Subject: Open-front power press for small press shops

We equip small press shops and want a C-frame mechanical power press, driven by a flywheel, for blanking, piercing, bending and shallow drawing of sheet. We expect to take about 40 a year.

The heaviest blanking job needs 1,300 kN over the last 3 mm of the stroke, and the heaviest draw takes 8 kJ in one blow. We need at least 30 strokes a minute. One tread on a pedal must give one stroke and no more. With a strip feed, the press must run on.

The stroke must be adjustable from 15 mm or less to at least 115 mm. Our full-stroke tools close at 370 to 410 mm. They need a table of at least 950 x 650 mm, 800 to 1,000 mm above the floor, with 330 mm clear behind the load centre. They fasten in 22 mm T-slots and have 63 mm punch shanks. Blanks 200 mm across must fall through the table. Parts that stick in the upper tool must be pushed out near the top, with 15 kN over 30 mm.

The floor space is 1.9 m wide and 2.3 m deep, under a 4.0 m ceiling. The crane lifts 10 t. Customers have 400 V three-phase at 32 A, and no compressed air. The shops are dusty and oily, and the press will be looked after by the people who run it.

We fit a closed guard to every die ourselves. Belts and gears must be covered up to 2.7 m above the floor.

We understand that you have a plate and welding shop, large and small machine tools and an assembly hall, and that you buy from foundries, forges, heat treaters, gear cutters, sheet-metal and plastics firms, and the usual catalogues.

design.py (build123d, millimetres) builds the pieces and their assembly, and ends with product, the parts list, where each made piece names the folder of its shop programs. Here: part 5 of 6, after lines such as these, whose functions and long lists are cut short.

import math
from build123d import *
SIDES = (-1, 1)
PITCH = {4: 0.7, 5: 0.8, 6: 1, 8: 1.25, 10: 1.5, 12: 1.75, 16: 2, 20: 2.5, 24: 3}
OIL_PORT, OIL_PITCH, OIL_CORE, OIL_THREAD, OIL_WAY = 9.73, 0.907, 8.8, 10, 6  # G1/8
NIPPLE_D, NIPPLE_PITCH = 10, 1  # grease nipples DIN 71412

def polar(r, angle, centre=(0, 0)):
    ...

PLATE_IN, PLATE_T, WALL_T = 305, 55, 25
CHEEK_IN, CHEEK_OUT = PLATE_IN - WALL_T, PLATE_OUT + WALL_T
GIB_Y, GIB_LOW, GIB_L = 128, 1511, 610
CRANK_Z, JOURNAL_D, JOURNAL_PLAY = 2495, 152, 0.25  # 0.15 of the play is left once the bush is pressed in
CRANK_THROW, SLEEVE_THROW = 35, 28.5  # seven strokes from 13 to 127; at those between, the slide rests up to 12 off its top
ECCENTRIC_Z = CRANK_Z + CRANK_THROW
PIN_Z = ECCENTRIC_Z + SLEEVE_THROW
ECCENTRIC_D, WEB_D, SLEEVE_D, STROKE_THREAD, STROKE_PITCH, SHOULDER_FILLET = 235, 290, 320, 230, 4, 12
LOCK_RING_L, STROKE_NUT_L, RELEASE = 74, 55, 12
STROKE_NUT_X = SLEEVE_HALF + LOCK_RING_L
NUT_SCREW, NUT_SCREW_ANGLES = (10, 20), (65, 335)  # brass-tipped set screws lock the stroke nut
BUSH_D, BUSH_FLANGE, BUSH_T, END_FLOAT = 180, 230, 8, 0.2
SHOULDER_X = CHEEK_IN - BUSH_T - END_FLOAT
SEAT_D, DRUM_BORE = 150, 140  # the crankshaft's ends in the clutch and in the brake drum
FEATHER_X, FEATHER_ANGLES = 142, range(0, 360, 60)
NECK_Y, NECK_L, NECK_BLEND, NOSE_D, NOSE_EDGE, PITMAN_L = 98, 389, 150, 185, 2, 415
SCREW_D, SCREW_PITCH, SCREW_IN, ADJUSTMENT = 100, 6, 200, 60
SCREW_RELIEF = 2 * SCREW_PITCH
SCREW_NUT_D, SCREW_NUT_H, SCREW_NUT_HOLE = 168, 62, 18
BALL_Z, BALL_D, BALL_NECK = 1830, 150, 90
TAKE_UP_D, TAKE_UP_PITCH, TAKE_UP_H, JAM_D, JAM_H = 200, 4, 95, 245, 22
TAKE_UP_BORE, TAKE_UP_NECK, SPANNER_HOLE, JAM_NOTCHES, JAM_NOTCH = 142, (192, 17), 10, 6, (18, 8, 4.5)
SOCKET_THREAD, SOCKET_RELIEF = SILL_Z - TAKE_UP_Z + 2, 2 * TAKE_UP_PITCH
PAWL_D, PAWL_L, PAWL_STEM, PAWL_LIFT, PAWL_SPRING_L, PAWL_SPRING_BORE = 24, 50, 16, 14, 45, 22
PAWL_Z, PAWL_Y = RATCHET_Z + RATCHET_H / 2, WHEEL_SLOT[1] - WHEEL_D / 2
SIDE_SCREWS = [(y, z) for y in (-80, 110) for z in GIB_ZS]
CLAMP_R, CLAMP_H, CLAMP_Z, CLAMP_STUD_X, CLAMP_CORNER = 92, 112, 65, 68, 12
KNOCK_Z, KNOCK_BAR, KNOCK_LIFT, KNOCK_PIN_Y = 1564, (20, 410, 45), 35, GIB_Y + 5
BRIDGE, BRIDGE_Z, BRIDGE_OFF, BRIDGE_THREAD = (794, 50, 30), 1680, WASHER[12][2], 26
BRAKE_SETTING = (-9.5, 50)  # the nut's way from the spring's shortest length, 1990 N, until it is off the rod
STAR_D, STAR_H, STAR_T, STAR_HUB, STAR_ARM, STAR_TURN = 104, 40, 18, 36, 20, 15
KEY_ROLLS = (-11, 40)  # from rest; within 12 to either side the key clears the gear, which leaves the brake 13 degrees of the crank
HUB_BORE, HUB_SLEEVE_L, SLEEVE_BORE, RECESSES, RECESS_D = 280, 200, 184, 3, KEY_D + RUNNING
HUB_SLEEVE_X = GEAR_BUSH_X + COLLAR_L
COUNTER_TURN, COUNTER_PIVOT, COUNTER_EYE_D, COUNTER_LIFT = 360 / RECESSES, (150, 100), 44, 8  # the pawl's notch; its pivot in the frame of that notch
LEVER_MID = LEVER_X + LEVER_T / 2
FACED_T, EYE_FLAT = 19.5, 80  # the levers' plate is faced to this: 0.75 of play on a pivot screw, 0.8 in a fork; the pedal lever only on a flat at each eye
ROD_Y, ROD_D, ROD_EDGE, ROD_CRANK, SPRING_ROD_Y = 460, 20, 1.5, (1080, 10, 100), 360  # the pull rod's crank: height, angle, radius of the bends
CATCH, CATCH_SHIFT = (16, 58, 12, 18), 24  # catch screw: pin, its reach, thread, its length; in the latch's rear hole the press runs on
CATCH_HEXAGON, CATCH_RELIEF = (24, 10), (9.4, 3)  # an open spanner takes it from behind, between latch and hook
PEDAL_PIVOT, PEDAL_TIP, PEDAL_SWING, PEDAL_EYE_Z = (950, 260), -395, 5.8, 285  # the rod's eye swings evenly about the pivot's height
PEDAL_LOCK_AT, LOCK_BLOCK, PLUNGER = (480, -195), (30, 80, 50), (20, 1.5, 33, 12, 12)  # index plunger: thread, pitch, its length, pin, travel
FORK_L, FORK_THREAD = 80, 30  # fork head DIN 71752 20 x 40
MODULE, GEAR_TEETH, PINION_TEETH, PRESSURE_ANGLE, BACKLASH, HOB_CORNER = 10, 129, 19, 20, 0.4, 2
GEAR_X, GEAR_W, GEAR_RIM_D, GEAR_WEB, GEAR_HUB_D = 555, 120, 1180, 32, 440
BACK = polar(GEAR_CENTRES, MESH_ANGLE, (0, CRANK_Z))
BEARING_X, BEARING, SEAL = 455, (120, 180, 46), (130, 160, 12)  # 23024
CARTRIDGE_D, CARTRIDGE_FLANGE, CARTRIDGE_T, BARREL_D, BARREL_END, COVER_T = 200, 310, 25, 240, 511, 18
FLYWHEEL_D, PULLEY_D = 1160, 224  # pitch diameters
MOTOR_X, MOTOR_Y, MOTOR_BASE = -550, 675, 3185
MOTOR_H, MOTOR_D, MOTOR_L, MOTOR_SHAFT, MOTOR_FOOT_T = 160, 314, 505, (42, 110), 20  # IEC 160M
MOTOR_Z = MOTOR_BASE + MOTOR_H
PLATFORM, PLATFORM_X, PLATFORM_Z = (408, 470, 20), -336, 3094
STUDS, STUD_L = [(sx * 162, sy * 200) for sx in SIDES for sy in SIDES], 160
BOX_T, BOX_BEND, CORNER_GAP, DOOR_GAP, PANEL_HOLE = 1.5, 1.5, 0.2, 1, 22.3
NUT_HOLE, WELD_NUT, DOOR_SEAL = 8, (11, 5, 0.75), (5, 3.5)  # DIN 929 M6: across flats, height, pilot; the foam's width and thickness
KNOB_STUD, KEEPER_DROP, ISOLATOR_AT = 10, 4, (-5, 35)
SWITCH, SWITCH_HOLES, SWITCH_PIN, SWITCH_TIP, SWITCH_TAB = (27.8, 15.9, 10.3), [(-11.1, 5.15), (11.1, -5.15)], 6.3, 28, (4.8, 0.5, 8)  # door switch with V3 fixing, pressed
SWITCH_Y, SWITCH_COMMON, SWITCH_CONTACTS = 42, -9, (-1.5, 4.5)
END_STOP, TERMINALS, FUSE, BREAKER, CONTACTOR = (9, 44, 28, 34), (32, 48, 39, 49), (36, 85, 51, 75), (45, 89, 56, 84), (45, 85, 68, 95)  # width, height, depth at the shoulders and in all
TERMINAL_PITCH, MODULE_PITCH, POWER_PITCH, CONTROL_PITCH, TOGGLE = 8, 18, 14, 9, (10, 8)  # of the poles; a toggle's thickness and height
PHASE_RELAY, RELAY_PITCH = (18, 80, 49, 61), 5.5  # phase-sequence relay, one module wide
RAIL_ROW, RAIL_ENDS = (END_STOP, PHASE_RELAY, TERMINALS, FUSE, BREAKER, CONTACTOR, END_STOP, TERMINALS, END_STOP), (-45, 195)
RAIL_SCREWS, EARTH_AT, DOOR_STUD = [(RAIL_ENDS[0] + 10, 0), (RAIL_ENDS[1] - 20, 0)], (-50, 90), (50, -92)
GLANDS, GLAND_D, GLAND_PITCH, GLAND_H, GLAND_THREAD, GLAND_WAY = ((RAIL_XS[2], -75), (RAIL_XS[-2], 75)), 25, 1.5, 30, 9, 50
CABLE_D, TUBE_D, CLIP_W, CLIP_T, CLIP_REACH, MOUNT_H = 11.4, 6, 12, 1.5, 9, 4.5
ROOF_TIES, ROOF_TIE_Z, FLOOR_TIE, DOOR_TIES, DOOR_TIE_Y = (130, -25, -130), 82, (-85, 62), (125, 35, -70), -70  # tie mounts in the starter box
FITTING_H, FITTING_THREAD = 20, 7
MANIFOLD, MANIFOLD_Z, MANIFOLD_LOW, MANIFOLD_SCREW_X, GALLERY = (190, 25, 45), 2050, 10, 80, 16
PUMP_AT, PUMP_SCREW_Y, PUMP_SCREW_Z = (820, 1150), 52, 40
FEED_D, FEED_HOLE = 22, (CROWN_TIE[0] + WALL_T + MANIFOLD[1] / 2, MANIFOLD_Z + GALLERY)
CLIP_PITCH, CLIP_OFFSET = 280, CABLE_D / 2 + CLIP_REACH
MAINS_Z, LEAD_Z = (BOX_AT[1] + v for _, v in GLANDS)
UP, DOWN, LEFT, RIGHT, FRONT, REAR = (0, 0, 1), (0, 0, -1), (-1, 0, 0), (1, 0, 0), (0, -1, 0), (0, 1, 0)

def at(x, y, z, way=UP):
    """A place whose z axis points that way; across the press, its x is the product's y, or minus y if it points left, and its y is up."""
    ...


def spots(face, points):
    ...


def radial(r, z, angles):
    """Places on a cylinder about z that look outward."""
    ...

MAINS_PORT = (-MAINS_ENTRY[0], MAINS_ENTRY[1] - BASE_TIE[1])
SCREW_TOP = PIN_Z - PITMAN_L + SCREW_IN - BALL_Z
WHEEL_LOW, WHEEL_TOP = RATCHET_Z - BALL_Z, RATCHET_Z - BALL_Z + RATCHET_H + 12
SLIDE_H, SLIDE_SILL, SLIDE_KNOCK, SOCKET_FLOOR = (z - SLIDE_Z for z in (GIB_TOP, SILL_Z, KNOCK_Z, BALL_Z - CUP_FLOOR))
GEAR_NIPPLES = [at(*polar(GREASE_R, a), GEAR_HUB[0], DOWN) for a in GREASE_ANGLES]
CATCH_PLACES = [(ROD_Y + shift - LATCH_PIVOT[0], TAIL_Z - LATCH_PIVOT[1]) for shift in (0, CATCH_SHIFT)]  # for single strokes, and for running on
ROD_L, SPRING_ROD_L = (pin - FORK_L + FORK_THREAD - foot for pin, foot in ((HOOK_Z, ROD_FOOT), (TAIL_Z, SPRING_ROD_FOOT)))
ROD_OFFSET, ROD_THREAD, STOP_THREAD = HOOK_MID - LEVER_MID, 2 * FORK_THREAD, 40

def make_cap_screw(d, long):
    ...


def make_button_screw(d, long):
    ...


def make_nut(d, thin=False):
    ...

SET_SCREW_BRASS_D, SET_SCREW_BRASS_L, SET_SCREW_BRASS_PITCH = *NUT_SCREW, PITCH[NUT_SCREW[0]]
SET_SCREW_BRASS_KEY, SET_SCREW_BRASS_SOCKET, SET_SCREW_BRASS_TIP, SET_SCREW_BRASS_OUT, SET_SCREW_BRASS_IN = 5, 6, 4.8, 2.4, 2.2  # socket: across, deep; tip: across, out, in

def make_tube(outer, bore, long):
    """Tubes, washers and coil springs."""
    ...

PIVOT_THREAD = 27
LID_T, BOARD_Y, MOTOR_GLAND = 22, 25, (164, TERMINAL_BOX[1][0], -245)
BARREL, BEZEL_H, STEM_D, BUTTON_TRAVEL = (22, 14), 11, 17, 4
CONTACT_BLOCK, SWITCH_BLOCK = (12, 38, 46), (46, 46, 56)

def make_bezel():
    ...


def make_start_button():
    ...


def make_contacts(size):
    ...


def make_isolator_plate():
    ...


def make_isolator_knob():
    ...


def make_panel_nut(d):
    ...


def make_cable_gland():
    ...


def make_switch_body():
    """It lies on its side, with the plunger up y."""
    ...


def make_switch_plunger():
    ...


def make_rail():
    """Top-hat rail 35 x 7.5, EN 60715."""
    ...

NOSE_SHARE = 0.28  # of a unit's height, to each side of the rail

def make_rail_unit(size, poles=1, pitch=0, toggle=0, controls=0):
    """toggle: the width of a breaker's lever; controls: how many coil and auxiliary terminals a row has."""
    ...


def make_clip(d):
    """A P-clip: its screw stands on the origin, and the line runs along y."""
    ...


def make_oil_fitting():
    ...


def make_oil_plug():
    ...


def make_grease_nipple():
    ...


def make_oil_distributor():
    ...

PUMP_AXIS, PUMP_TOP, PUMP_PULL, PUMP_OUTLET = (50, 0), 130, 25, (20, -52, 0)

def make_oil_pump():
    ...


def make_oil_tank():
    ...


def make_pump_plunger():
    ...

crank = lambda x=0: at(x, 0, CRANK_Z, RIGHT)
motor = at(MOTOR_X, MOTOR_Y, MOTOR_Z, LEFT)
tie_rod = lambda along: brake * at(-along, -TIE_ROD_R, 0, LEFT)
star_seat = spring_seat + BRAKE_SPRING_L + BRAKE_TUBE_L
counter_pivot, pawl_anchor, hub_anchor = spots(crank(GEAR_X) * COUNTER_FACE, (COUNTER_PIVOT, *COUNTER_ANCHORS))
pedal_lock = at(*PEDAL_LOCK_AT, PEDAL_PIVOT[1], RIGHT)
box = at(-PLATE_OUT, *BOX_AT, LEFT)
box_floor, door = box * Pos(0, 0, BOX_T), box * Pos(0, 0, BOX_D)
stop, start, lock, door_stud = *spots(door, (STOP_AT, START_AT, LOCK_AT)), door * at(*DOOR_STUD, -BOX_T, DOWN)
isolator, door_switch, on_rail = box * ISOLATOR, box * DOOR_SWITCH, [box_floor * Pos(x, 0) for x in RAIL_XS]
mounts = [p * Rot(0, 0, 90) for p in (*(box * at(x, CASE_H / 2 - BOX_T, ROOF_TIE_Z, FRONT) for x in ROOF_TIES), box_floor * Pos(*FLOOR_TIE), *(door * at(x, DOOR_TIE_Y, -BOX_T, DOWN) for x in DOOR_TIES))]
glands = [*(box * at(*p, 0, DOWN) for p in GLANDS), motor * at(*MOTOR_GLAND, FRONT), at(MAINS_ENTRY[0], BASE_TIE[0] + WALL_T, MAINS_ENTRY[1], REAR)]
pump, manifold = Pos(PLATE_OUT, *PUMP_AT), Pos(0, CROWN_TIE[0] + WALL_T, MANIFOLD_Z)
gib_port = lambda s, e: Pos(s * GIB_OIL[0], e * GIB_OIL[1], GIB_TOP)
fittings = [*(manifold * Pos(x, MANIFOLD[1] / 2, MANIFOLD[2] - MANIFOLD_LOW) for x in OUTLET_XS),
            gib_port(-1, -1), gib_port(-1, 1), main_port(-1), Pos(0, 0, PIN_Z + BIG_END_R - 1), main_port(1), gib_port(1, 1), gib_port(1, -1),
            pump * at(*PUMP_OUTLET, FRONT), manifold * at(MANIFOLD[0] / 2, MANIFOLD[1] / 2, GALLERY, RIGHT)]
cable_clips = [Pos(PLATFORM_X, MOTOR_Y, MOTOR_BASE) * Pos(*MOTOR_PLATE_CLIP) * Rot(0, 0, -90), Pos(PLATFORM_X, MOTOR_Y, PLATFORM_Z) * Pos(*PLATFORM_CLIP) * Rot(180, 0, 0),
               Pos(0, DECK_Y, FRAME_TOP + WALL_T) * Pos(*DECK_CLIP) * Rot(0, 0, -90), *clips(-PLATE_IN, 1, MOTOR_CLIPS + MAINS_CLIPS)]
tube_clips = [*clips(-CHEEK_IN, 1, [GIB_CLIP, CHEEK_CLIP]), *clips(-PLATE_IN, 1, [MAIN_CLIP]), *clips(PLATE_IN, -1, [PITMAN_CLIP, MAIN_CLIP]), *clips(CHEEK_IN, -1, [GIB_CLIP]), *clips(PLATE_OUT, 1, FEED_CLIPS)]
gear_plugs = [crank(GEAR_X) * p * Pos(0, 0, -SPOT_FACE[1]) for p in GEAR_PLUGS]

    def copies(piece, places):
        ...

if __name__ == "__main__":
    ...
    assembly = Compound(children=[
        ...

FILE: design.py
        stop * make_contacts(CONTACT_BLOCK),  # Stop contacts-1
        start * make_bezel(),  # Start bezel-1
        start * make_start_button(),  # Start button-1
        start * make_contacts(CONTACT_BLOCK),  # Start contacts-1
        isolator * make_isolator_plate(),  # Isolator plate-1
        isolator * make_isolator_knob(),  # Isolator knob-1
        isolator * make_contacts(SWITCH_BLOCK),  # Isolator contacts-1
        door_switch * make_switch_body(),  # Door switch-1
        door_switch * at(SWITCH_PIN, SWITCH_TIP, SWITCH[2] / 2, REAR) * make_switch_plunger(),  # Door switch plunger-1
        *copies(make_cap_screw(3, 16), [door_switch * at(*p, -BOX_T, DOWN) for p in SWITCH_HOLES]),  # Switch screw
        *copies(make_nut(3), [door_switch * Pos(*p, SWITCH[2]) for p in SWITCH_HOLES]),  # Switch nut
        box_floor * make_rail(),  # Rail-1
        *copies(make_button_screw(6, 12), [*spots(box_floor * Pos(0, 0, 1), RAIL_SCREWS), box_floor * Pos(*EARTH_AT, 1.7)]),  # Rail screw
        *copies(make_tube(11, 6.4, 0.7), [box_floor * Pos(*EARTH_AT, 1), door_stud * Pos(0, 0, 2)]),  # Earth washer
        *copies(make_rail_unit(END_STOP), [p for p, unit in zip(on_rail, RAIL_ROW) if unit == END_STOP]),  # End stop
        *copies(make_rail_unit(TERMINALS, 4, TERMINAL_PITCH), [p for p, unit in zip(on_rail, RAIL_ROW) if unit == TERMINALS]),  # Terminal block
        on_rail[1] * make_rail_unit(PHASE_RELAY, 3, RELAY_PITCH, controls=2),  # Phase relay-1
        on_rail[3] * make_rail_unit(FUSE, 2, MODULE_PITCH, toggle=30),  # Control breaker-1
        on_rail[4] * make_rail_unit(BREAKER, 3, POWER_PITCH, toggle=16),  # Motor breaker-1
        on_rail[5] * make_rail_unit(CONTACTOR, 3, POWER_PITCH, controls=3),  # Contactor-1
        *copies(make_cable_gland(), glands),  # Cable gland
        *copies(make_panel_nut(GLAND_D), spots(box_floor, GLANDS)),  # Gland nut
        *copies(make_clip(CABLE_D), cable_clips),  # Cable clip

        pump * make_oil_pump(),  # Oil pump-1
        pump * make_oil_tank(),  # Oil tank-1
        pump * make_pump_plunger(),  # Pump plunger-1
        *copies(make_cap_screw(6, 20), [pump * at(8, s * PUMP_SCREW_Y, PUMP_SCREW_Z, RIGHT) for s in SIDES]),  # Pump screw
        manifold * make_oil_distributor(),  # Oil distributor-1
        *copies(make_cap_screw(6, 35), [manifold * at(s * MANIFOLD_SCREW_X, MANIFOLD[1], 0, REAR) for s in SIDES]),  # Distributor screw
        *copies(make_oil_fitting(), fittings),  # Oil fitting
        *copies(make_oil_plug(), [gib_port(s, e) * at(0, 0, -GIB_L, DOWN) for e in SIDES for s in SIDES] + gear_plugs),  # Oil plug
        *copies(make_clip(TUBE_D), tube_clips),  # Tube clip
        *copies(make_button_screw(6, 12), [p * Pos(0, 0, 2 * CLIP_T) for p in cable_clips + tube_clips]),  # Clip screw
        *copies(make_grease_nipple(), [at(s * (BEARING_X + BEARING[2] / 2), BACK[0], BACK[1] - BARREL_D / 2, DOWN) for s in SIDES] + [crank(GEAR_X) * p for p in GEAR_NIPPLES]),  # Grease nipple
    ])

    ORANGE, YELLOW, WHITE, BLACK, NAVY, GREY = "#f7a21e paint", "#fbc70e paint", "#ecedf1 paint", "#26262b paint", "#27325a paint", "#a3b1b9 paint"
    MILD, SHEET_STEEL, C45, ALLOY, IRON, DUCTILE, BRONZE = "mild steel S235", "steel DC01", "steel C45", "alloy steel 42CrMo4", "cast iron", "ductile iron", "bronze CuSn12"
    BRIGHT, DARK = "steel", "blackened steel"
    MOTOR = "large IEC foot motor 160M B3, 11 kW, 1460 rpm, 400 V, terminal box at the side"
    ROLLER_BEARING = "spherical roller bearing 23024, 120 x 180 x 46, 355 kN"
    DOOR_HINGE = "weld-on pin hinge 10 x 40"
    STOP_UNIT, START_UNIT = "emergency stop 22 mm, head 30, latching, 1 NC, 400 V 4 A", "push button 22 mm, flush, 1 NO, 400 V 4 A"
    ISOLATOR_UNIT, OIL_PUMP = "rotary isolator switch 3-pole 32 A 400 V, 22 mm fixing", "hand oil pump, pull type with return spring, 0.4 L, 6 ml a stroke, 4 bar"
    FORK = "fork joint DIN 71751 20 x 40, M20, with its clip pin"
    INDEX_PLUNGER = "index plunger M20x1.5, pin 12, travel 12, with rest position"
    TIPPED_SCREW = "set screw with brass tip M10 x 20, socket 5"
    SWITCH_UNIT = "door interlock microswitch, long plunger, 10 A 400 V, tabs 4.8"

    def made(material, finish, *names):
        return {name: {"folder": name.lower().replace(" ", "_").replace("-", "_"), "material": material, "finish": finish} for name in names}

    def bought(name, finish=None, material=None, **more):
        return {"bought": name, **({"finish": finish} if finish else {}), **({"material": material} if material else {}), **more}

    def thread(male, d, pitch, start, end):
        return {"male": male, "d": d, "pitch": pitch, "from": start, "to": end}

    def point(place, *shift):
        return tuple((place * Pos(*shift)).position)

    def along(place, way=UP):
        return tuple(Vector(point(place, *way)) - place.position)

    def each(name, last, first=1):
        return [f"{name}-{k}" for k in range(first, last + 1)]

    def joined(how, piece, *others):
        return [[other, piece, how] for other in others]

    def put(names, way=None, travel=None):
        return {"put": [names] if isinstance(names, str) else names, **({"from": list(way), "travel": travel} if way else {})}

    def led(names, *path):
        return {**put(names), "path": list(path)}

    def group(name, *steps):
        return {"group": name, "steps": list(steps)}

    def from_outside(names, angles, travel, turn=0):
        """Each comes in toward a shaft across the press, at its own angle."""
        return [put(name, (0, *polar(1, turn + angle)), travel) for name, angle in zip(names, angles)]

    pivot_thread = [thread(True, 20, 2.5, (0, 0, 0), (0, 0, -PIVOT_THREAD))]
    barrel_thread, contact_thread = ([thread(male, BARREL[0], 1.5, (0, 0, -BOX_T), (0, 0, -BARREL[1]))] for male in (True, False))
    port_thread = lambda place: thread(False, OIL_PORT, OIL_PITCH, point(place), point(place, 0, 0, -FITTING_THREAD - 2))
    pieces = {
        **made(MILD, ORANGE, "Left side plate", "Right side plate", "Throat doubler", "Inner cheek", "Left cheek", "Right cheek", "Front plate", "Rear gusset", "Foot", "Foot gusset", "Table gusset",
               "Bed rib", "Crown tie", "Tie plate", "Base tie", "Deck plate", "Guide block", "Pivot boss", "Lock block", "Rod bracket", "Rear bridge", "Motor stand", "Lower platform", "Motor plate", "Bearing cover"),
        **made(MILD, YELLOW, "Bed plate", "Cross bar", "Drum cap"),
        **made(MILD, BLACK, "Knockout bridge", "Stop boss", "Pedal lever", "Pedal pad", "Pull rod", "Spring rod", "Brake tube", "Star nut", "Flywheel plate", "Pinion plate"),
        **made(MILD, WHITE, "Lower belt stay", "Upper belt stay", "Gear stay", "Gear guard ledge", "Rear guard ledge"),
        **made(SHEET_STEEL, WHITE, "Belt guard face", "Belt guard band", "Belt guard back", "Gear guard band", "Gear guard face", "Gear guard cover", "Rear guard cover", "Hub cover ring", "Hub cover disc"),
        **made(SHEET_STEEL, NAVY, "Starter box", "Starter door", "Lock keeper"),
        **made(C45, BRIGHT, "Eccentric sleeve", "Lock ring", "Stroke nut", "Screw nut", "Take-up nut", "Jam nut", "Inner collar", "Outer collar", "Shaft spacer", "Locating ring"),
        **made(C45, DARK, "Ratchet head", "Latch", "Trip hook", "Catch screw", "End cap", "Counter pawl"),
        **made(ALLOY, DARK, "Knockout bar", "Lock plate"),  # the bar for these, the crankshaft and the backshaft comes quenched and tempered
        **made(ALLOY, BRIGHT, "Crankshaft", "Backshaft", "Ball screw", "Rolling key", "Key arm", "Hub sleeve", "Pinion", "Pawl"),
        **made("tool steel O1", BRIGHT, "Ball seat"),
        **made("cast steel", ORANGE, "Pitman", "Pitman cap"),
        **made(ALLOY, YELLOW, "Bull gear"),  # the casting grade, whose teeth harden
        **made(IRON, ORANGE, "Gib", "Flywheel", "Motor pulley", "Bearing housing"),
        **made(IRON, YELLOW, "Brake drum"),
        **made(IRON, WHITE, "Slide"),
        **made(IRON, IRON, "Bolster"),
        **made(DUCTILE, ORANGE, "Main housing", "Brake shoe"),
        **made(DUCTILE, WHITE, "Shank clamp"),
        **made(BRONZE, "bronze", "Main bush", "Pitman liner", "Split ring", "Lock pad", "Gear bush"),
        "Bolster dowel": bought("ISO2338 20x100"),
        "Bolster washer": bought("ISO7089 M24"),
        "Bolster bolt": bought("ISO4017 M24x110"),
        "Housing screw": bought("ISO4762 M16x40", ORANGE),
        "Stroke nut screw": bought(TIPPED_SCREW, DARK, ALLOY, grams=7.51, threads=[thread(True, NUT_SCREW[0], SET_SCREW_BRASS_PITCH, (0, 0, SET_SCREW_BRASS_OUT), (0, 0, NUT_SCREW[1]))]),
        "Stroke nut screw tip": bought(TIPPED_SCREW, "brass", "brass C360", grams=0.708),
        "Crank key": bought("parallel key DIN6885 A 36 x 20 x 56", BRIGHT, C45),
        "Feather key": bought("parallel key DIN6885 B 45 x 25 x 56", BRIGHT, C45),
        "Hub key": bought("parallel key DIN6885 A 36 x 20 x 180", BRIGHT, C45),
        "Shaft key": bought("parallel key DIN6885 A 28 x 16 x 110", BRIGHT, C45),
        "Flywheel key": bought("parallel key DIN6885 A 28 x 16 x 180", BRIGHT, C45),
        **{name: bought("slotted spring pin ISO 8752 8 x 20, heavy duty, 42.76 kN", DARK, "spring steel") for name in ("Bush pin", "Liner dowel")},
        "Cap dowel": bought("ISO2338 16x50"),
        "Cap washer": bought("ISO7089 M24", ORANGE),
        "Cap bolt": bought("ISO4017 M24x130", ORANGE),
        "Lock screw": bought("ISO4762 M12x30", DARK),
        "Pawl spring": bought("compression spring 1.6 x 20.6, free length 65, 1.3 N/mm", BRIGHT, "spring steel", grams=9),
        "Pawl pin": bought("slotted spring pin ISO 8752 5 x 30, heavy duty, 17.54 kN", DARK, "spring steel"),
        "Ratchet circlip": bought("shaft circlip DIN 471 120 x 4", DARK, "spring steel"),
        "Split ring screw": bought("ISO4762 M8x100"),
        "Clamp stud": bought("ROD M20x190", DARK),
        "Clamp nut": bought("ISO4032 M20", DARK),
        "Shank screw": bought("ISO4017 M20x120", DARK),
        "Gib bolt": bought("ISO4017 M24x120", ORANGE),
        "Gib screw": bought("ISO4017 M20x130", ORANGE),
        "Gib nut": bought("ISO4032 M20", ORANGE),
        "Spring pin": bought("slotted spring pin ISO 8752 8 x 40, heavy duty, 42.76 kN", DARK, "spring steel"),
        "Cross pin": bought("slotted spring pin ISO 8752 8 x 50, heavy duty, 42.76 kN", DARK, "spring steel"),
        "Bridge washer": bought("ISO7089 M12", DARK),
        "Bridge screw": bought("ISO4762 M12x40", DARK),
        "Stop screw": bought("ROD M16x160", DARK),
        "Stop nut": bought("ISO4032 M16", DARK),
        "Drum key": bought("parallel key DIN6885 A 36 x 20 x 90", BRIGHT, C45),
        "Drum screw": bought("ISO4026 M16x35", YELLOW),
        "Drum cap screw": bought("ISO10642 M12x35", YELLOW),
        "Brake lining": bought("moulded brake lining 80 x 6, 520 long", "#6b5436 plastic", "phenolic laminate"),  # resin-bonded friction material
        "Anchor screw": bought("shoulder screw 24 x 80, M20, ISO 7379, 12.9", DARK, ALLOY, threads=pivot_thread),
        "Brake rod": bought("ROD M16x370"),
        "Brake rod nut": bought("ISO4032 M16", DARK),
        "Brake lock nut": bought("ISO4035 M16", DARK),
        "Brake washer": bought("large washer ISO 7093 M16, 17 x 50 x 3", DARK, MILD),
        "Brake spring": bought("die spring medium duty, hole 32, rod 16, 76 long, 90.5 N/mm", DARK, "spring steel", grams=151),
        "Spring anchor": bought("grooved spring anchor pin DIN 1469 8 x 40", BRIGHT, C45),
        "Hub anchor": bought("grooved spring anchor pin DIN 1469 8 x 60", BRIGHT, C45),
        "Key spring": bought("extension spring 2.5 x 20 with coned ends and swivel hooks, free length 115, 2.3 N/mm", BRIGHT, "spring steel", grams=78),
        "Counter spring": bought("extension spring 1.6 x 14 with hooks, free length 74, 1.1 N/mm", BRIGHT, "spring steel", grams=21),
        **{name: bought("compression spring 4 x 30, free length 470, 2.7 N/mm", BRIGHT, "spring steel", grams=460) for name in ("Pedal spring", "Latch spring")},
        "Rod washer": bought("ISO7089 M20"),
        "Spring rod nut": bought("ISO7040 M20"),
        "Bracket bolt": bought("ISO4017 M12x30", ORANGE),
        "Pedal lock": bought(INDEX_PLUNGER, "zinc steel", MILD, grams=66, threads=[thread(True, *PLUNGER[:2], (0, 0, 0), (0, 0, -PLUNGER[2]))]),
        "Pedal lock pin": bought(INDEX_PLUNGER, "black plastic", C45, grams=66),
        "End cap bolt": bought("ISO4017 M16x45"),
        "Pivot screw": bought("shoulder screw 24 x 20, M20, ISO 7379, 12.9", DARK, ALLOY, threads=pivot_thread),
        "Fork": bought(FORK, "zinc steel", C45, threads=[thread(False, ROD_D, 2.5, (0, 0, 40), (0, 0, FORK_L))]),
        "Fork nut": bought("ISO4032 M20"),
        "Fork pin": bought(FORK, "zinc steel", C45),
        "Bearing housing screw": bought("ISO4762 M16x50"),
        "Bearing cover screw": bought("ISO4762 M10x25"),
        "Bearing outer ring": bought(ROLLER_BEARING, "ground steel", "bearing steel 100Cr6", grams=1600),
        "Bearing inner ring": bought(ROLLER_BEARING, "ground steel", "bearing steel 100Cr6", grams=2520),
        "Shaft seal": bought("rotary shaft seal 130 x 160 x 12, type A, nbr", "black rubber", "rubber", grams=170),
        "Pinion screw": bought("ISO10642 M12x35"),
        "Flywheel bolt": bought("ISO4017 M12x40", DARK),
        "Platform stud": bought("ROD M24x160"),
        "Platform nut": bought("ISO4035 M24", ORANGE),
        "Motor housing": bought(MOTOR, GREY, IRON, grams=77000, threads=[thread(False, GLAND_D, GLAND_PITCH, MOTOR_GLAND, point(Pos(MOTOR_GLAND), 0, 7))]),
        "Motor lid": bought(MOTOR, GREY, IRON, grams=1200),
        "Motor cowl": bought(MOTOR, GREY, MILD, grams=3450),
        "Motor shaft": bought(MOTOR, BRIGHT, C45, grams=33350, threads=[thread(False, 16, 2, (0, 0, MOTOR_SHAFT[1]), (0, 0, MOTOR_SHAFT[1] - 36))]),
        "Motor washer": bought("ISO7089 M12"),
        "Motor bolt": bought("ISO4017 M12x60"),
        "Motor nut": bought("ISO4032 M12"),
        "Pulley washer": bought("large washer ISO 7094 M16, 17.5 x 56 x 5", "zinc steel", MILD),
        "Pulley bolt": bought("ISO4017 M16x35"),
        "V-belt": bought("V-belt C, 22 x 14, pitch length 4505", "black rubber", "rubber", grams=1400, flexible=True),
        "Belt guard bolt": bought("ISO4017 M10x16", WHITE),
        "Cover bolt": bought("ISO4017 M8x12", WHITE),
        "Gear guard bolt": bought("ISO4017 M10x16", WHITE),
        "Stay bolt": bought("ISO4017 M12x25", WHITE),
        "Box bolt": bought("ISO4017 M8x16"),
        "Door seal": bought("self-adhesive foam tape 5 x 3.5", "black rubber", "foam"),
        **{name: bought(DOOR_HINGE, NAVY, MILD) for name in ("Hinge pin", "Hinge socket")},
        "Door stud": bought("earth stud M6 x 12 with flange 13, to weld on", "copper", MILD, threads=[thread(True, 6, 1, (0, 0, 1), (0, 0, 13))]),
        "Door stud nut": bought("ISO4032 M6"),
        "Door knob": bought("lockable wing knob 46 with stud M6 x 10, two keys", "black plastic", "PA6", threads=[thread(True, 6, 1, (0, 0, 0), (0, 0, -KNOB_STUD))]),
        "Keeper nut": bought("hexagon weld nut DIN 929 M6", NAVY, MILD, threads=[thread(False, 6, PITCH[6], (0, 0, -WELD_NUT[2]), (0, 0, WELD_NUT[1]))]),
        "Tie mount": bought("self-adhesive cable tie mount 19 x 19", "white plastic", "PA6"),
        "Stop bezel": bought(STOP_UNIT, "black plastic", "PA6", threads=barrel_thread),
        "Stop button": bought(STOP_UNIT, "red plastic", "PA6"),
        "Stop contacts": bought(STOP_UNIT, "grey plastic", "PA6 V0", threads=contact_thread),
        "Start bezel": bought(START_UNIT, "black plastic", "PA6", threads=barrel_thread),
        "Start button": bought(START_UNIT, "#14301f plastic", "PA6"),
        "Start contacts": bought(START_UNIT, "grey plastic", "PA6 V0", threads=contact_thread),
        "Isolator plate": bought(ISOLATOR_UNIT, "yellow plastic", "PA6", threads=barrel_thread),
        "Isolator knob": bought(ISOLATOR_UNIT, "red plastic", "PA6"),
        "Isolator contacts": bought(ISOLATOR_UNIT, "grey plastic", "PA6 V0", threads=contact_thread),
        "Door switch": bought(SWITCH_UNIT, "black plastic", "PBT-GF30 V0", grams=6),
        "Door switch plunger": bought(SWITCH_UNIT, "red plastic", "PBT-GF30 V0"),
        "Switch screw": bought("ISO4762 M3x16"),
        "Switch nut": bought("ISO4032 M3"),
        "Rail": bought("top-hat rail 35 x 7.5, EN 60715, 240 long", "zinc steel", MILD),
        "Rail screw": bought("ISO7380 M6x12"),
        "Earth washer": bought("toothed lock washer DIN 6798 M6", "zinc steel", "spring steel"),
        "End stop": bought("screw end clamp for a 35 mm rail", "grey plastic", "PA6 V0"),
        "Terminal block": bought("rail terminal block 3-pole and PE, 6 mm2, 41 A", "grey plastic", "PA6 V0"),
        "Phase relay": bought("phase-sequence relay 3 x 400 V for a 35 mm rail, self-supplied, 1 NO 400 V 3 A", "light grey plastic", "PA6 V0", grams=70),
        "Control breaker": bought("circuit breaker 2-pole C2 400 V", "light grey plastic", "PA6 V0", grams=220),
        "Motor breaker": bought("motor circuit breaker 3-pole 400 V, overload 20 to 25 A", "light grey plastic", "PA6 V0", grams=290),
        "Contactor": bought("contactor 3-pole 25 A AC-3, 1 NO, coil 400 V AC", "light grey plastic", "PA6 V0", grams=370),
        "Cable gland": bought("cable gland M25 x 1.5 for 9 to 16", "black plastic", "PA6", threads=[thread(True, GLAND_D, GLAND_PITCH, (0, 0, 0), (0, 0, -GLAND_THREAD))]),
        "Gland nut": bought("gland locknut M25 x 1.5", "black plastic", "PA6", threads=[thread(False, GLAND_D, GLAND_PITCH, (0, 0, 0), (0, 0, 5))]),
        "Cable clip": bought("nylon cable clip 11, M6", "black plastic", "PA6"),
        "Tube clip": bought("nylon tube clip 6, M6", "black plastic", "PA6"),
        "Clip screw": bought("ISO7380 M6x12"),
        "Oil pump": bought(OIL_PUMP, GREY, "aluminium A380", threads=[port_thread(at(*PUMP_OUTLET, FRONT))]),
        "Oil tank": bought(OIL_PUMP, "clear", "PC"),
        "Pump plunger": bought(OIL_PUMP, DARK, C45),
        "Pump screw": bought("ISO4762 M6x20"),
        "Oil distributor": bought("oil distributor G1/8, 7 metered outlets", "aluminium", "aluminium 6061-T6", threads=[port_thread(manifold.inverse() * p) for p in (*fittings[:7], fittings[-1])]),
        "Distributor screw": bought("ISO4762 M6x35"),
        "Oil fitting": bought("compression fitting G1/8 for tube 6", "brass", "brass C360", threads=[thread(True, OIL_PORT, OIL_PITCH, (0, 0, 0), (0, 0, -FITTING_THREAD))]),
        "Oil plug": bought("screw plug DIN908 G1/8, steel, hexagon socket 5", "zinc steel", MILD, threads=[thread(True, OIL_PORT, OIL_PITCH, (0, 0, 0), (0, 0, -FITTING_THREAD - 1))]),
        "Grease nipple": bought("straight grease nipple M10 x 1", "zinc steel", MILD, threads=[thread(True, NIPPLE_D, NIPPLE_PITCH, (0, 0, 0), (0, 0, -5.5))]),
    }
    cut_threads = {
        "Crankshaft": [thread(True, STROKE_THREAD, STROKE_PITCH, (0, CRANK_THROW, STROKE_NUT_X + 2 * STROKE_PITCH), (0, CRANK_THROW, SHOULDER_X))],
        "Stroke nut": [thread(False, STROKE_THREAD, STROKE_PITCH, (0, 0, 0), (0, 0, STROKE_NUT_L)),
                       *(thread(False, NUT_SCREW[0], PITCH[10], point(p), point(p, 0, 0, NUT_SCREW[1])) for p in radial(STROKE_THREAD / 2, STROKE_NUT_L / 2, NUT_SCREW_ANGLES))],
        "Catch screw": [thread(True, CATCH[2], PITCH[12], (0, 0, -CATCH_RELIEF[1]), (0, 0, -CATCH[3]))],
        "Latch": [thread(False, CATCH[2], PITCH[12], (*p, 0), (*p, FACED_T)) for p in CATCH_PLACES],
        "Lock block": [thread(False, *PLUNGER[:2], (0, 0, 0), (0, 0, -LOCK_BLOCK[0]))],
        "Base tie": [thread(False, GLAND_D, GLAND_PITCH, (*MAINS_PORT, 0), (*MAINS_PORT, WALL_T))],
        "Rear bridge": [thread(False, 16, PITCH[16], (0, 0, 0), (0, 0, BRIDGE[1]))],
        "Pitman": [thread(False, SCREW_D, SCREW_PITCH, (0, -PITMAN_L, 0), (0, SCREW_IN - PITMAN_L, 0))],
        "Ball screw": [thread(True, SCREW_D, SCREW_PITCH, (0, 0, WHEEL_TOP + SCREW_RELIEF), (0, 0, SCREW_TOP))],
        "Screw nut": [thread(False, SCREW_D, SCREW_PITCH, (0, 0, 0), (0, 0, SCREW_NUT_H))],
        "Slide": [thread(False, TAKE_UP_D, TAKE_UP_PITCH, (0, 0, SLIDE_SILL), (0, 0, SLIDE_SILL - SOCKET_THREAD)),
                  *(thread(False, 20, PITCH[20], (s * CLAMP_STUD_X, 0, CLAMP_Z), (s * CLAMP_STUD_X, 42, CLAMP_Z)) for s in SIDES)],
        "Stop boss": [thread(False, 16, PITCH[16], (0, 0, -BRIDGE[1] / 2), (0, 0, BRIDGE[1] / 2))],
        "Star nut": [thread(False, 16, PITCH[16], (0, 0, 0), (0, 0, STAR_H))],
        "Motor plate": [thread(False, 24, PITCH[24], (*p, 0), (*p, PLATFORM[2])) for p in STUDS],
        "Take-up nut": [thread(True, TAKE_UP_D, TAKE_UP_PITCH, (0, 0, 0), (0, 0, TAKE_UP_H - TAKE_UP_NECK[1]))],
        "Jam nut": [thread(False, TAKE_UP_D, TAKE_UP_PITCH, (0, 0, 0), (0, 0, JAM_H))],
        "Pull rod": [thread(True, ROD_D, PITCH[ROD_D], (x, 0, z), (x, 0, z + ROD_THREAD)) for x, z in ((0, 0), (ROD_OFFSET, ROD_L - ROD_THREAD))],
        "Spring rod": [thread(True, ROD_D, PITCH[ROD_D], (0, 0, low), (0, 0, high)) for low, high in ((0, STOP_THREAD), (SPRING_ROD_L - ROD_THREAD, SPRING_ROD_L))],
        **{f"{hand} side plate": [thread(False, 20, PITCH[20], (*p, 0), (*p, PLATE_T)) for p in SIDE_SCREWS] for hand in ("Left", "Right")},
    }
    pieces["Gear guard band"]["inside"] = ORANGE
    for name, threads in cut_threads.items():
        pieces[name]["threads"] = threads

    clip_names = [*each("Cable clip", len(cable_clips)), *each("Tube clip", len(tube_clips))]
    clip_steps = [put(name, along(place), 100) for k, place in enumerate(cable_clips + tube_clips) for name in (clip_names[k], f"Clip screw-{k + 1}")]
    rail_names = ["End stop-1", "Phase relay-1", "Terminal block-1", "Control breaker-1", "Motor breaker-1", "Contactor-1", "End stop-2", "Terminal block-2", "End stop-3"]
    box_mounts, door_mounts = each("Tie mount", len(mounts) - len(DOOR_TIES)), each("Tie mount", len(mounts))[-len(DOOR_TIES):]
    rod_way, back_way = along(tie_rod(0)), along(tie_rod(0), DOWN)
    FORCE = 1_470_000  # near the bottom of the stroke
    stroke = 2 * (CRANK_THROW + SLEEVE_THROW)
    reduction = GEAR_TEETH / PINION_TEETH * FLYWHEEL_D / PULLEY_D
    unlocked = {"pedal lock": PLUNGER[4]}
    tripped = {**unlocked, "pedal": PEDAL_SWING, "stroke": 0, "shut height": 0}
    nut_run = 360 * (CHEEK_IN - BUSH_T - STROKE_NUT_X - STROKE_NUT_L) / STROKE_PITCH
    screw_run, nut_slack = (360 * way / SCREW_PITCH for way in (ADJUSTMENT, PIN_Z - PITMAN_L - SCREW_NUT_H - BALL_Z - WHEEL_TOP))
    nut_off = {"stroke nut": 360 * RELEASE / STROKE_PITCH}

    def end(copy, by, place, spot, out, **more):
        return {"on": copy, "by": by, "at": point(place, *spot), "out": along(place, out), **more}

    def terminals(copy, place, spot, pitch):
        return end(copy, "ferrule", place, spot, (0, math.copysign(1, spot[1]), 0), row=along(place, RIGHT if pitch > 0 else LEFT), pitch=abs(pitch))

    def rail_end(k, side, pitch, x=0):
        return terminals(rail_names[k], on_rail[k], (x, side * RAIL_ROW[k][1] / 2, 0.6 * RAIL_ROW[k][2]), pitch)

    def harness(name, after, ends, *runs, **lines):
        passed = {k: hold for k, hold in holds.items() if any(k in (run["via"] if isinstance(run, dict) else run) for run in runs)}
        return {"name": name, "after": after, "ends": ends, "holds": passed, "runs": list(runs), **lines}

    def oil_tube(name, first, last, *via):
        ends = {key: end(f"Oil fitting-{k}", "fitting", fittings[k - 1], (0, 0, FITTING_H), UP) for key, k in (("from", first), ("to", last))}
        return harness(name, f"Clip screw-{len(clip_names)}", ends, ["from", *via, "to"], cables=[{"kind": "PU hose 6x4 grey", "d": TUBE_D, "from": "from", "to": "to"}])

    def clipped(first, last):
        """Along a row of cable clips, with a little slack between them."""
        return [step for k in range(first, last + 1) for step in (CLIP_PITCH + 2, f"c{k}")][1:]

    def phase_wires(nets, first="from", last="to"):
        return [[net, f"{first}.{k}", f"{last}.{k}", f"4 mm2 {colour}", amps] for k, (net, (colour, amps)) in enumerate(zip(nets, CORES), 1)]

    def power_cable(name, phases, far_end, gland, block, *via):
        """Behind the gland the earth core is the longest, and lets go last."""
        unit, side, pitch = block
        ends = {"far": far_end, "strip": {"by": "strip", "at": point(gland, 0, 0, -GLAND_THREAD - 6), "along": along(gland, DOWN)},
                "near": rail_end(unit, side, pitch, -pitch / 2), "earth": rail_end(unit, side, pitch, 1.5 * pitch)}
        cores = [[net, str(k), str(k), colour, amps] for k, (net, (colour, amps)) in enumerate(zip((*phases, "PE"), CORES), 1)]
        return harness(name, "Cable gland-3", ends, ["far", *via, 30, "strip", 57, "near"], ["strip", 85, "earth"],
                       cables=[{"kind": "4x4 cable", "d": CABLE_D, "from": "far", "to": "strip", "cores": cores}], wires=[*phase_wires(phases, "strip", "near"), ["PE", "strip.4", "earth.1", "4 mm2 green-yellow"]])

    CORES = (("brown", 21), ("black", 21), ("grey", 21), ("green-yellow", 0))
    inside = lambda *spot: point(box, *spot)
    holds = {
        **{f"{mark}{k}": {"by": f"{name}-{k}", "at": point(p, -d / 2 - CLIP_REACH, 0, d / 2 + CLIP_T), "along": along(p, REAR)}
           for mark, name, d, places in (("c", "Cable clip", CABLE_D, cable_clips), ("t", "Tube clip", TUBE_D, tube_clips)) for k, p in enumerate(places, 1)},
        **{f"g{k}": {"by": f"Cable gland-{k}", "at": point(p, 0, 0, GLAND_H / 2), "along": along(p)} for k, p in enumerate(glands, 1)},
        **{f"m{k}": {"tie": f"Tie mount-{k}", "at": point(p, 0, 0, MOUNT_H + 3.5), "along": along(p, REAR)} for k, p in enumerate(mounts, 1)},
        "fork": {"at": inside(70, 98, ROOF_TIE_Z), "along": along(box, RIGHT)},
    }
    # Supply: 400 V, 3 phases and PE, 21 A, from the works' mains through a gland in the base tie to terminal block 1, the isolator and the motor breaker.
    # Motor, 11 kW: contactor, terminal block 2, cable 4 x 4.
    # Control, 400 V, 2 A: control breaker, phase relay, door switch, emergency stop, start button beside the holding contact, coil.
    # The phase relay senses behind the motor breaker and bars a backward start, in which the counter pawl would drive the crank; its upper row is 11 and 14.
    # The contactor's upper row is A1, A2 and 13; 14 lies under it, and is linked to A1.
    # Oil, 4 bar: hand pump, distributor, tubes to both main bearings, the four gibs and the big end, which passes it down the screw to the ball.
    harnesses = [
        oil_tube("Oil feed", 15, 16, 135, "t7", 333, "t8", 333, "t9", 260, "t10", 420, (392, 430, FEED_HOLE[1]), (372, *FEED_HOLE), (PLATE_IN, *FEED_HOLE)),
        oil_tube("Oil to left main bearing", 1, 10, 600, (-200, 410, 2330), "t3", 400, (-272, 340, 2700), "t2", 480, (-270, -120, 2785), (-320, -130, 2830), (-385, -30, 2820)),
        oil_tube("Oil to left front gib", 2, 8, 510, (-110, 365, 2285), "t1", 320, (-255, -50, 2235)),
        oil_tube("Oil to left rear gib", 3, 9, 635, (-50, 360, 2290), (-200, 210, 2230), (-245, 100, 2195)),
        oil_tube("Oil to big end", 4, 11, 755, (130, 450, 2450), "t4", 880, (185, 200, 3050)),
        oil_tube("Oil to right rear gib", 5, 13, 635, (50, 360, 2290), (200, 210, 2230), (245, 100, 2195)),
        oil_tube("Oil to right front gib", 6, 14, 510, (110, 365, 2285), "t6", 330, (255, -50, 2245)),
        oil_tube("Oil to right main bearing", 7, 12, 595, (200, 410, 2330), "t5", 605, (295, 350, 2790), (350, 200, 2815), (400, 40, 2800)),
        power_cable("Mains cable", ("L1", "L2", "L3"), {"by": "open", "at": point(glands[3], 0, 0, GLAND_H / 2 + 60), "out": FRONT}, glands[0], (2, -1, TERMINAL_PITCH),
                    60, "g4", 150, *clipped(15, 18), 250, (-262, 50, MAINS_Z), "g1"),
        power_cable("Motor cable", ("U", "V", "W"), end("Motor housing-1", "ferrule", motor, (MOTOR_GLAND[0], BOARD_Y, MOTOR_GLAND[2]), FRONT, row=RIGHT, pitch=18), glands[1], (7, 1, -TERMINAL_PITCH),
                    105, "g3", 165, "c1", 355, (-545, 515, 3190), (-558, 570, 3110), "c2", 415, (-520, 800, 2980), (-480, 855, 2860), "c3", 285, (-320, 895, 2825),
                    *clipped(4, 11), 405, *clipped(12, 14), 335, (-255, -100, LEAD_Z), "g2"),
        harness("Isolator feed", "Terminal block-1", {"from": rail_end(2, 1, TERMINAL_PITCH, -TERMINAL_PITCH / 2), "to": terminals("Isolator contacts-1", isolator, (0, SWITCH_BLOCK[1] / 2, -40), 13)},
                ["from", 105, "m4", 105, "to"], wires=phase_wires(("L1", "L2", "L3"))),
        harness("Breaker feed", "End stop-1", {"from": terminals("Isolator contacts-1", isolator, (0, -SWITCH_BLOCK[1] / 2, -40), 13), "to": rail_end(4, -1, POWER_PITCH), "control": rail_end(3, -1, MODULE_PITCH)},
                ["from", 310, inside(-110, -80, 55), inside(20, -92, 70), "to"], ["to", 75, inside(55, -72, 25), "control"],
                wires=[*phase_wires(("1L1", "1L2", "1L3")), *([f"1L{k}", f"to.{k}", f"control.{k}", "1.5 mm2 black", 0.1] for k in (1, 2))]),
        harness("Contactor feed", "End stop-1", {"from": rail_end(4, 1, POWER_PITCH), "to": rail_end(5, 1, POWER_PITCH), "sense": rail_end(1, 1, RELAY_PITCH)},
                ["from", 110, inside(99, 90, 38), "to"], ["from", 145, inside(55, 80, 28), inside(0, 76, 45), "sense"],
                wires=[*phase_wires(("2L1", "2L2", "2L3")), *([f"2L{k}", f"from.{k}", f"sense.{k}", "2.5 mm2 black", 0.1] for k in (1, 2, 3))]),
        harness("Motor feed", "End stop-1", {"from": rail_end(5, -1, POWER_PITCH), "to": rail_end(7, -1, -TERMINAL_PITCH, TERMINAL_PITCH / 2)}, ["from", 138, inside(147, -88, 34), "to"], wires=phase_wires(("U", "V", "W"))),
        harness("Control wires", "@door",
                {"pe": rail_end(2, 1, TERMINAL_PITCH, 1.5 * TERMINAL_PITCH), "earth": end("Rail screw-3", "ring M6", box_floor, (*EARTH_AT, 0), RIGHT, after="Terminal block-1"), "breaker": rail_end(3, 1, MODULE_PITCH),
                 **{name: terminals("Contactor-1", on_rail[5], (0, s * NOSE_SHARE * CONTACTOR[1], 82), CONTROL_PITCH) for name, s in (("coil", 1), ("holding", -1))},
                 "relay": terminals("Phase relay-1", on_rail[1], (0, NOSE_SHARE * PHASE_RELAY[1], 55), CONTROL_PITCH),
                 "door": end("Door stud-1", "ring M6", door_stud, (0, 0, 1), RIGHT),
                 "common": end("Door switch-1", "spade 4.8", door_switch, (SWITCH_COMMON, -SWITCH[1] / 2 - SWITCH_TAB[2], SWITCH[2] / 2), FRONT),
                 "shut": end("Door switch-1", "spade 4.8", door_switch, (SWITCH[0] / 2 + SWITCH_TAB[2], SWITCH_CONTACTS[0], SWITCH[2] / 2), RIGHT),
                 **{name.lower(): terminals(f"{name} contacts-1", place, (0, -CONTACT_BLOCK[1] / 2, -30), 6) for name, place in (("Start", start), ("Stop", stop))}},
                ["pe", 95, "earth"], ["earth", 145, inside(10, 98, 45), "fork"], ["breaker", 90, "fork"], ["fork", 65, "m1"], ["coil", 105, inside(100, 75, 82), "m1"],
                ["coil", 180, inside(150, 45, 84), inside(154, 0, 84), inside(150, -45, 84), "holding"],
                ["common", 145, inside(-194, 60, 40), inside(-180, 95, 66), "m3"], ["shut", 85, "m3"], ["m3", 108, "m2", 100, "fork"], ["relay", 95, "m2"],
                {"via": ["m1", 260, inside(185, 50, 75), inside(185, -40, 75), "m5"], "cover": "spiral"}, ["m5", 75, "door"], ["m5", 95, "m6"], ["m6", 65, "start"], ["m6", 108, "m7", 145, inside(-110, -35, 88), inside(-140, 10, 85), "stop"],
                wires=[["PE", "pe.1", "earth.1", "4 mm2 green-yellow"], ["PE", "earth.1", "door.1", "1.5 mm2 green-yellow"],
                       *([net, a, b, "1 mm2 red", 0.1] for net, a, b in (("C1", "breaker.1", "relay.1"), ("C5", "relay.2", "common.1"), ("C4", "shut.1", "stop.1"), ("C2", "stop.2", "coil.3"), ("C2", "coil.3", "start.1"), ("C3", "start.2", "coil.1"),
                                                                          ("C3", "coil.1", "holding.1"), ("C0", "breaker.2", "coil.2")))]),
    ]

    product = {
        "name": "C-frame mechanical power press, 150 t",
        "yearly": 40,
        "pieces": pieces,
        "bodies": {
            "frame": [],  # with the brake's shoes and rod, which float on their anchor as the linings wear
            "crank": ["Crankshaft-1", "Crank key-1", *each("Feather key", len(FEATHER_ANGLES)), "Brake drum-1", "Drum key-1", *each("Drum screw", 2), "Drum cap-1", *each("Drum cap screw", 2),
                      "Inner collar-1", "Outer collar-1", "Spring anchor-2", "End cap-1", *each("End cap bolt", 5), "Key spring-1"],
            "sleeve": ["Eccentric sleeve-1"],
            "lock ring": ["Lock ring-1"],
            "stroke nut": ["Stroke nut-1", *each("Stroke nut screw", 2), *each("Stroke nut screw tip", 2)],
            "pitman": ["Pitman-1", "Pitman cap-1", *each("Pitman liner", 2), *each("Liner dowel", 2), *each("Cap dowel", 2), *each("Cap washer", 4), *each("Cap bolt", 4), "Lock pad-1", "Lock plate-1", *each("Lock screw", 2), "Oil fitting-11"],
            "screw": ["Ball screw-1", "Ratchet circlip-1"],
            "screw nut": ["Screw nut-1"],
            "ratchet": ["Ratchet head-1", "Pawl spring-1"],
            "pawl": ["Pawl-1", "Pawl pin-1", "Cross pin-1"],
            "slide": ["Slide-1", "Ball seat-1", *each("Split ring", 2), *each("Split ring screw", 4), "Take-up nut-1", "Jam nut-1", "Shank clamp-1", *each("Clamp stud", 2), *each("Clamp nut", 2), "Shank screw-1"],
            "knockout": ["Knockout bar-1", *each("Spring pin", 2)],
            "brake nut": ["Star nut-1", "Brake tube-1"],
            "key": ["Rolling key-1", "Key arm-1", "Cross pin-2", "Spring anchor-1"],
            "gear": ["Bull gear-1", "Hub sleeve-1", *each("Hub key", RECESSES), *each("Gear bush", 2), *each("Oil plug", 6, 5), *each("Grease nipple", 4, 3), "Pivot screw-4", "Hub anchor-1", "Counter spring-1"],
            "counter pawl": ["Counter pawl-1", "Spring anchor-3"],
            "backshaft": ["Backshaft-1", *each("Bearing inner ring", 2), *each("Shaft spacer", 2), *each("Shaft key", 2), "Pinion-1", "Pinion plate-1", *each("Pinion screw", 2),
                          *each("Flywheel key", 2), "Flywheel-1", "Flywheel plate-1", *each("Flywheel bolt", 2)],
            "rotor": ["Motor shaft-1", "Motor pulley-1", "Pulley washer-1", "Pulley bolt-1"],
            "pedal": ["Pedal lever-1", "Pedal pad-1"],
            "rod": ["Pull rod-1", *each("Fork", 2), *each("Fork nut", 2), *each("Fork pin", 2), "Spring pin-3", "Rod washer-1"],
            "hook": ["Trip hook-1"],
            "latch": ["Latch-1", "Catch screw-1"],
            "spring rod": ["Spring rod-1", "Fork-3", "Fork nut-3", "Fork pin-3", "Rod washer-2", "Spring rod nut-1"],
            "pedal lock": ["Pedal lock pin-1"],
            "door": ["Starter door-1", "Door seal-1", *each("Hinge socket", 2), "Door stud-1", "Earth washer-2", "Door stud nut-1", *door_mounts, "Stop bezel-1", "Stop contacts-1", "Start bezel-1", "Start contacts-1"],
            "door knob": ["Door knob-1"],
            "door switch": ["Door switch plunger-1"],
            "stop": ["Stop button-1"],
            "start": ["Start button-1"],
            "isolator": ["Isolator knob-1"],
            "plunger": ["Pump plunger-1"],
        },
        "joins": [
            *joined("weld", "Left side plate-1", "Throat doubler-1", "Throat doubler-2", "Inner cheek-1", "Left cheek-1", "Guide block-1", *each("Foot", 2), *each("Foot gusset", 2), "Rear gusset-1"),
            *joined("weld", "Right side plate-1", "Throat doubler-3", "Throat doubler-4", "Inner cheek-2", "Right cheek-1", "Guide block-2", *each("Foot", 4, 3), *each("Foot gusset", 4, 3), "Rear gusset-2", *each("Pivot boss", 4, 2)),
            *(join for plate in ("Left side plate-1", "Right side plate-1") for join in joined("weld", plate, "Front plate-1", "Crown tie-1", "Tie plate-1", "Base tie-1", "Deck plate-1", "Cross bar-1", "Rear bridge-1")),
            *(join for plate in ("Throat doubler-2", "Throat doubler-3") for join in joined("weld", plate, *each("Bed rib", 3))),
            *joined("weld", "Bed plate-1", *each("Throat doubler", 4), "Front plate-1", *each("Bed rib", 3), *each("Table gusset", 4)),
            *joined("weld", "Throat doubler-1", *each("Table gusset", 2)),
            *joined("weld", "Throat doubler-4", *each("Table gusset", 4, 3)),
            *joined("weld", "Front plate-1", "Lock block-1"),
            *([f"Foot gusset-{k}", f"Foot-{k}", "weld"] for k in range(1, 5)),
            *(join for k in (1, 2) for join in (["Front plate-1", f"Foot-{2 * k - 1}", "weld"], [f"Rear gusset-{k}", f"Foot-{2 * k}", "weld"])),
            *joined("weld", "Left cheek-1", "Pivot boss-1"),
            *(join for plate in ("Deck plate-1", "Lower platform-1") for join in joined("weld", plate, *each("Motor stand", 2))),
            *joined("weld", "Knockout bridge-1", "Stop boss-1"),
            *joined("weld", "Motor plate-1", *each("Platform stud", 4)),
            *joined("weld", "Pedal lever-1", "Pedal pad-1"),
            *joined("weld", "Star nut-1", "Brake tube-1"),
            *joined("weld", "Belt guard face-1", "Belt guard band-1"),
            *joined("weld", "Belt guard back-1", *each("Lower belt stay", 2), "Upper belt stay-1"),
            *joined("weld", "Gear guard band-1", "Gear guard face-1", "Gear guard ledge-1", "Rear guard ledge-1"),
            *joined("weld", "Hub cover ring-1", "Gear guard face-1", "Hub cover disc-1"),
            *(join for k in (1, 2) for join in joined("press", f"Main housing-{k}", f"Main bush-{k}", f"Bush pin-{k}")),
            *joined("press", "Bed plate-1", *each("Bolster dowel", 2)),
            *([f"Brake lining-{k}", f"Brake shoe-{k}", "glue"] for k in (1, 2)),
            *([f"Shaft seal-{2 * k - 1}", f"Bearing housing-{k}", "press"] for k in (1, 2)),
            *([f"Shaft seal-{2 * k}", f"Bearing cover-{k}", "press"] for k in (1, 2)),
            *joined("press", "Backshaft-1", *each("Bearing inner ring", 2), "Pinion-1", "Flywheel-1"),
            *joined("press", "Crankshaft-1", "Inner collar-1"),
            *joined("press", "Bull gear-1", "Hub sleeve-1", *each("Gear bush", 2), "Hub anchor-1"),
            *joined("press", "Counter pawl-1", "Spring anchor-3"),
            *joined("press", "Knockout bar-1", *each("Spring pin", 2)),
            *joined("press", "Key arm-1", "Cross pin-2", "Spring anchor-1"),
            *joined("press", "Rolling key-1", "Cross pin-2"),
            *joined("press", "Pull rod-1", "Spring pin-3"),
            *joined("press", "Inner collar-1", "Spring anchor-2"),
            *joined("press", "Pitman-1", "Liner dowel-1", *each("Cap dowel", 2)),
            ["Liner dowel-2", "Pitman cap-1", "press"],
            ["Lock pad-1", "Lock plate-1", "press"],
            *joined("press", "Pawl-1", "Pawl pin-1", "Cross pin-1"),
            ["Ratchet circlip-1", "Ball screw-1", "snap"],
            *joined("weld", "Starter box-1", "Lock keeper-1", *each("Hinge pin", 2)),
            *joined("weld", "Starter door-1", "Door stud-1", *each("Hinge socket", 2)),
            *joined("glue", "Starter door-1", "Door seal-1", *door_mounts),
            *joined("glue", "Starter box-1", *box_mounts),
            ["Keeper nut-1", "Lock keeper-1", "weld"],  # by its three projections
            *joined("clamp", "Rail-1", *each("End stop", 3)),
            # The pitman's cap bolts and all screws on what turns are set with thread-locking compound, which is not listed as a join
        ],
        "joints": [  # gib screws, platform nuts and the stop screws, which are reset for each die, are locked by their nuts and stand as fixed
            {"name": "crank", "type": "hinge", "on": "frame", "moves": "crank", "at": (0, 0, CRANK_Z), "axis": RIGHT, "after": tripped},
            {"name": "stroke", "type": "hinge", "on": "crank", "moves": "sleeve", "at": (0, 0, ECCENTRIC_Z), "axis": RIGHT, "after": {**nut_off, "lock ring": RELEASE, "crank": 0, "shut height": 0}, "holds_by": ["Lock ring-1", "Eccentric sleeve-1"]},
            {"name": "lock ring", "type": "slide", "on": "crank", "moves": "lock ring", "at": (FEATHER_X, 0, ECCENTRIC_Z), "axis": RIGHT, "range": [0, RELEASE], "after": nut_off, "holds_by": ["Stroke nut-1", "Lock ring-1"]},
            {"name": "stroke nut", "type": "screw", "on": "crank", "moves": "stroke nut", "at": (STROKE_NUT_X, 0, ECCENTRIC_Z), "axis": RIGHT, "pitch": STROKE_PITCH, "range": [0, nut_run], "holds_by": ["Stroke nut screw tip-1", "Crankshaft-1"]},
            {"name": "big end", "type": "hinge", "on": "sleeve", "moves": "pitman", "at": (0, 0, PIN_Z), "axis": RIGHT},
            {"name": "shut height", "type": "screw", "on": "pitman", "moves": "screw", "at": (0, 0, PIN_Z - PITMAN_L), "axis": DOWN, "pitch": SCREW_PITCH, "range": [0, screw_run], "after": {"pawl": PAWL_LIFT, "crank": 0, "stroke": 0}, "holds_by": ["Lock pad-1", "Ball screw-1"]},
            {"name": "screw nut", "type": "screw", "on": "screw", "moves": "screw nut", "at": (0, 0, PIN_Z - PITMAN_L), "axis": UP, "pitch": SCREW_PITCH, "range": [-nut_slack, screw_run],
             "after": {"pawl": PAWL_LIFT, "shut height": screw_run, "crank": 0, "stroke": 0}},
            {"name": "ratchet", "type": "hinge", "on": "screw", "moves": "ratchet", "at": (0, 0, PAWL_Z), "axis": UP, "after": {"pawl": PAWL_LIFT}},
            {"name": "pawl", "type": "slide", "on": "ratchet", "moves": "pawl", "at": (0, PAWL_Y - PAWL_L, PAWL_Z), "axis": FRONT, "range": [0, PAWL_LIFT]},
            {"name": "slide", "type": "slide", "on": "frame", "moves": "slide", "at": (0, 0, BALL_Z), "axis": DOWN, "range": [0, stroke + ADJUSTMENT]},
            {"name": "knockout", "type": "slide", "on": "slide", "moves": "knockout", "at": (0, 0, KNOCK_Z), "axis": UP, "range": [0, KNOCK_LIFT], "after": {**tripped, "crank": 180}, "holds_by": "load"},
            {"name": "brake", "type": "screw", "on": "frame", "moves": "brake nut", "at": point(tie_rod(star_seat)), "axis": rod_way, "pitch": PITCH[16], "range": [360 * way / PITCH[16] for way in BRAKE_SETTING],
             "comes_out": True, "holds_by": ["Brake spring-1", "Brake tube-1"]},  # its tight end is the spring's full travel, and no stop
            {"name": "key", "type": "hinge", "on": "crank", "moves": "key", "at": (HUB_SLEEVE_X, SEAT_D / 2, CRANK_Z), "axis": RIGHT, "range": list(KEY_ROLLS)},
            {"name": "gear", "type": "hinge", "on": "frame", "moves": "gear", "at": (GEAR_X, 0, CRANK_Z), "axis": RIGHT},
            {"name": "counter pawl", "type": "hinge", "on": "gear", "moves": "counter pawl", "at": point(counter_pivot, 0, 0, FACED_T / 2), "axis": RIGHT, "range": [0, COUNTER_LIFT]},
            {"name": "backshaft", "type": "hinge", "on": "frame", "moves": "backshaft", "at": (0, *BACK), "axis": RIGHT},
            {"name": "rotor", "type": "hinge", "on": "frame", "moves": "rotor", "at": (MOTOR_X, MOTOR_Y, MOTOR_Z), "axis": RIGHT},
            {"name": "pedal", "type": "hinge", "on": "frame", "moves": "pedal", "at": (LEVER_MID, *PEDAL_PIVOT), "axis": RIGHT, "range": [0, PEDAL_SWING], "after": unlocked},
            {"name": "pedal lock", "type": "slide", "on": "frame", "moves": "pedal lock", "at": point(pedal_lock), "axis": RIGHT, "range": [0, PLUNGER[4]]},
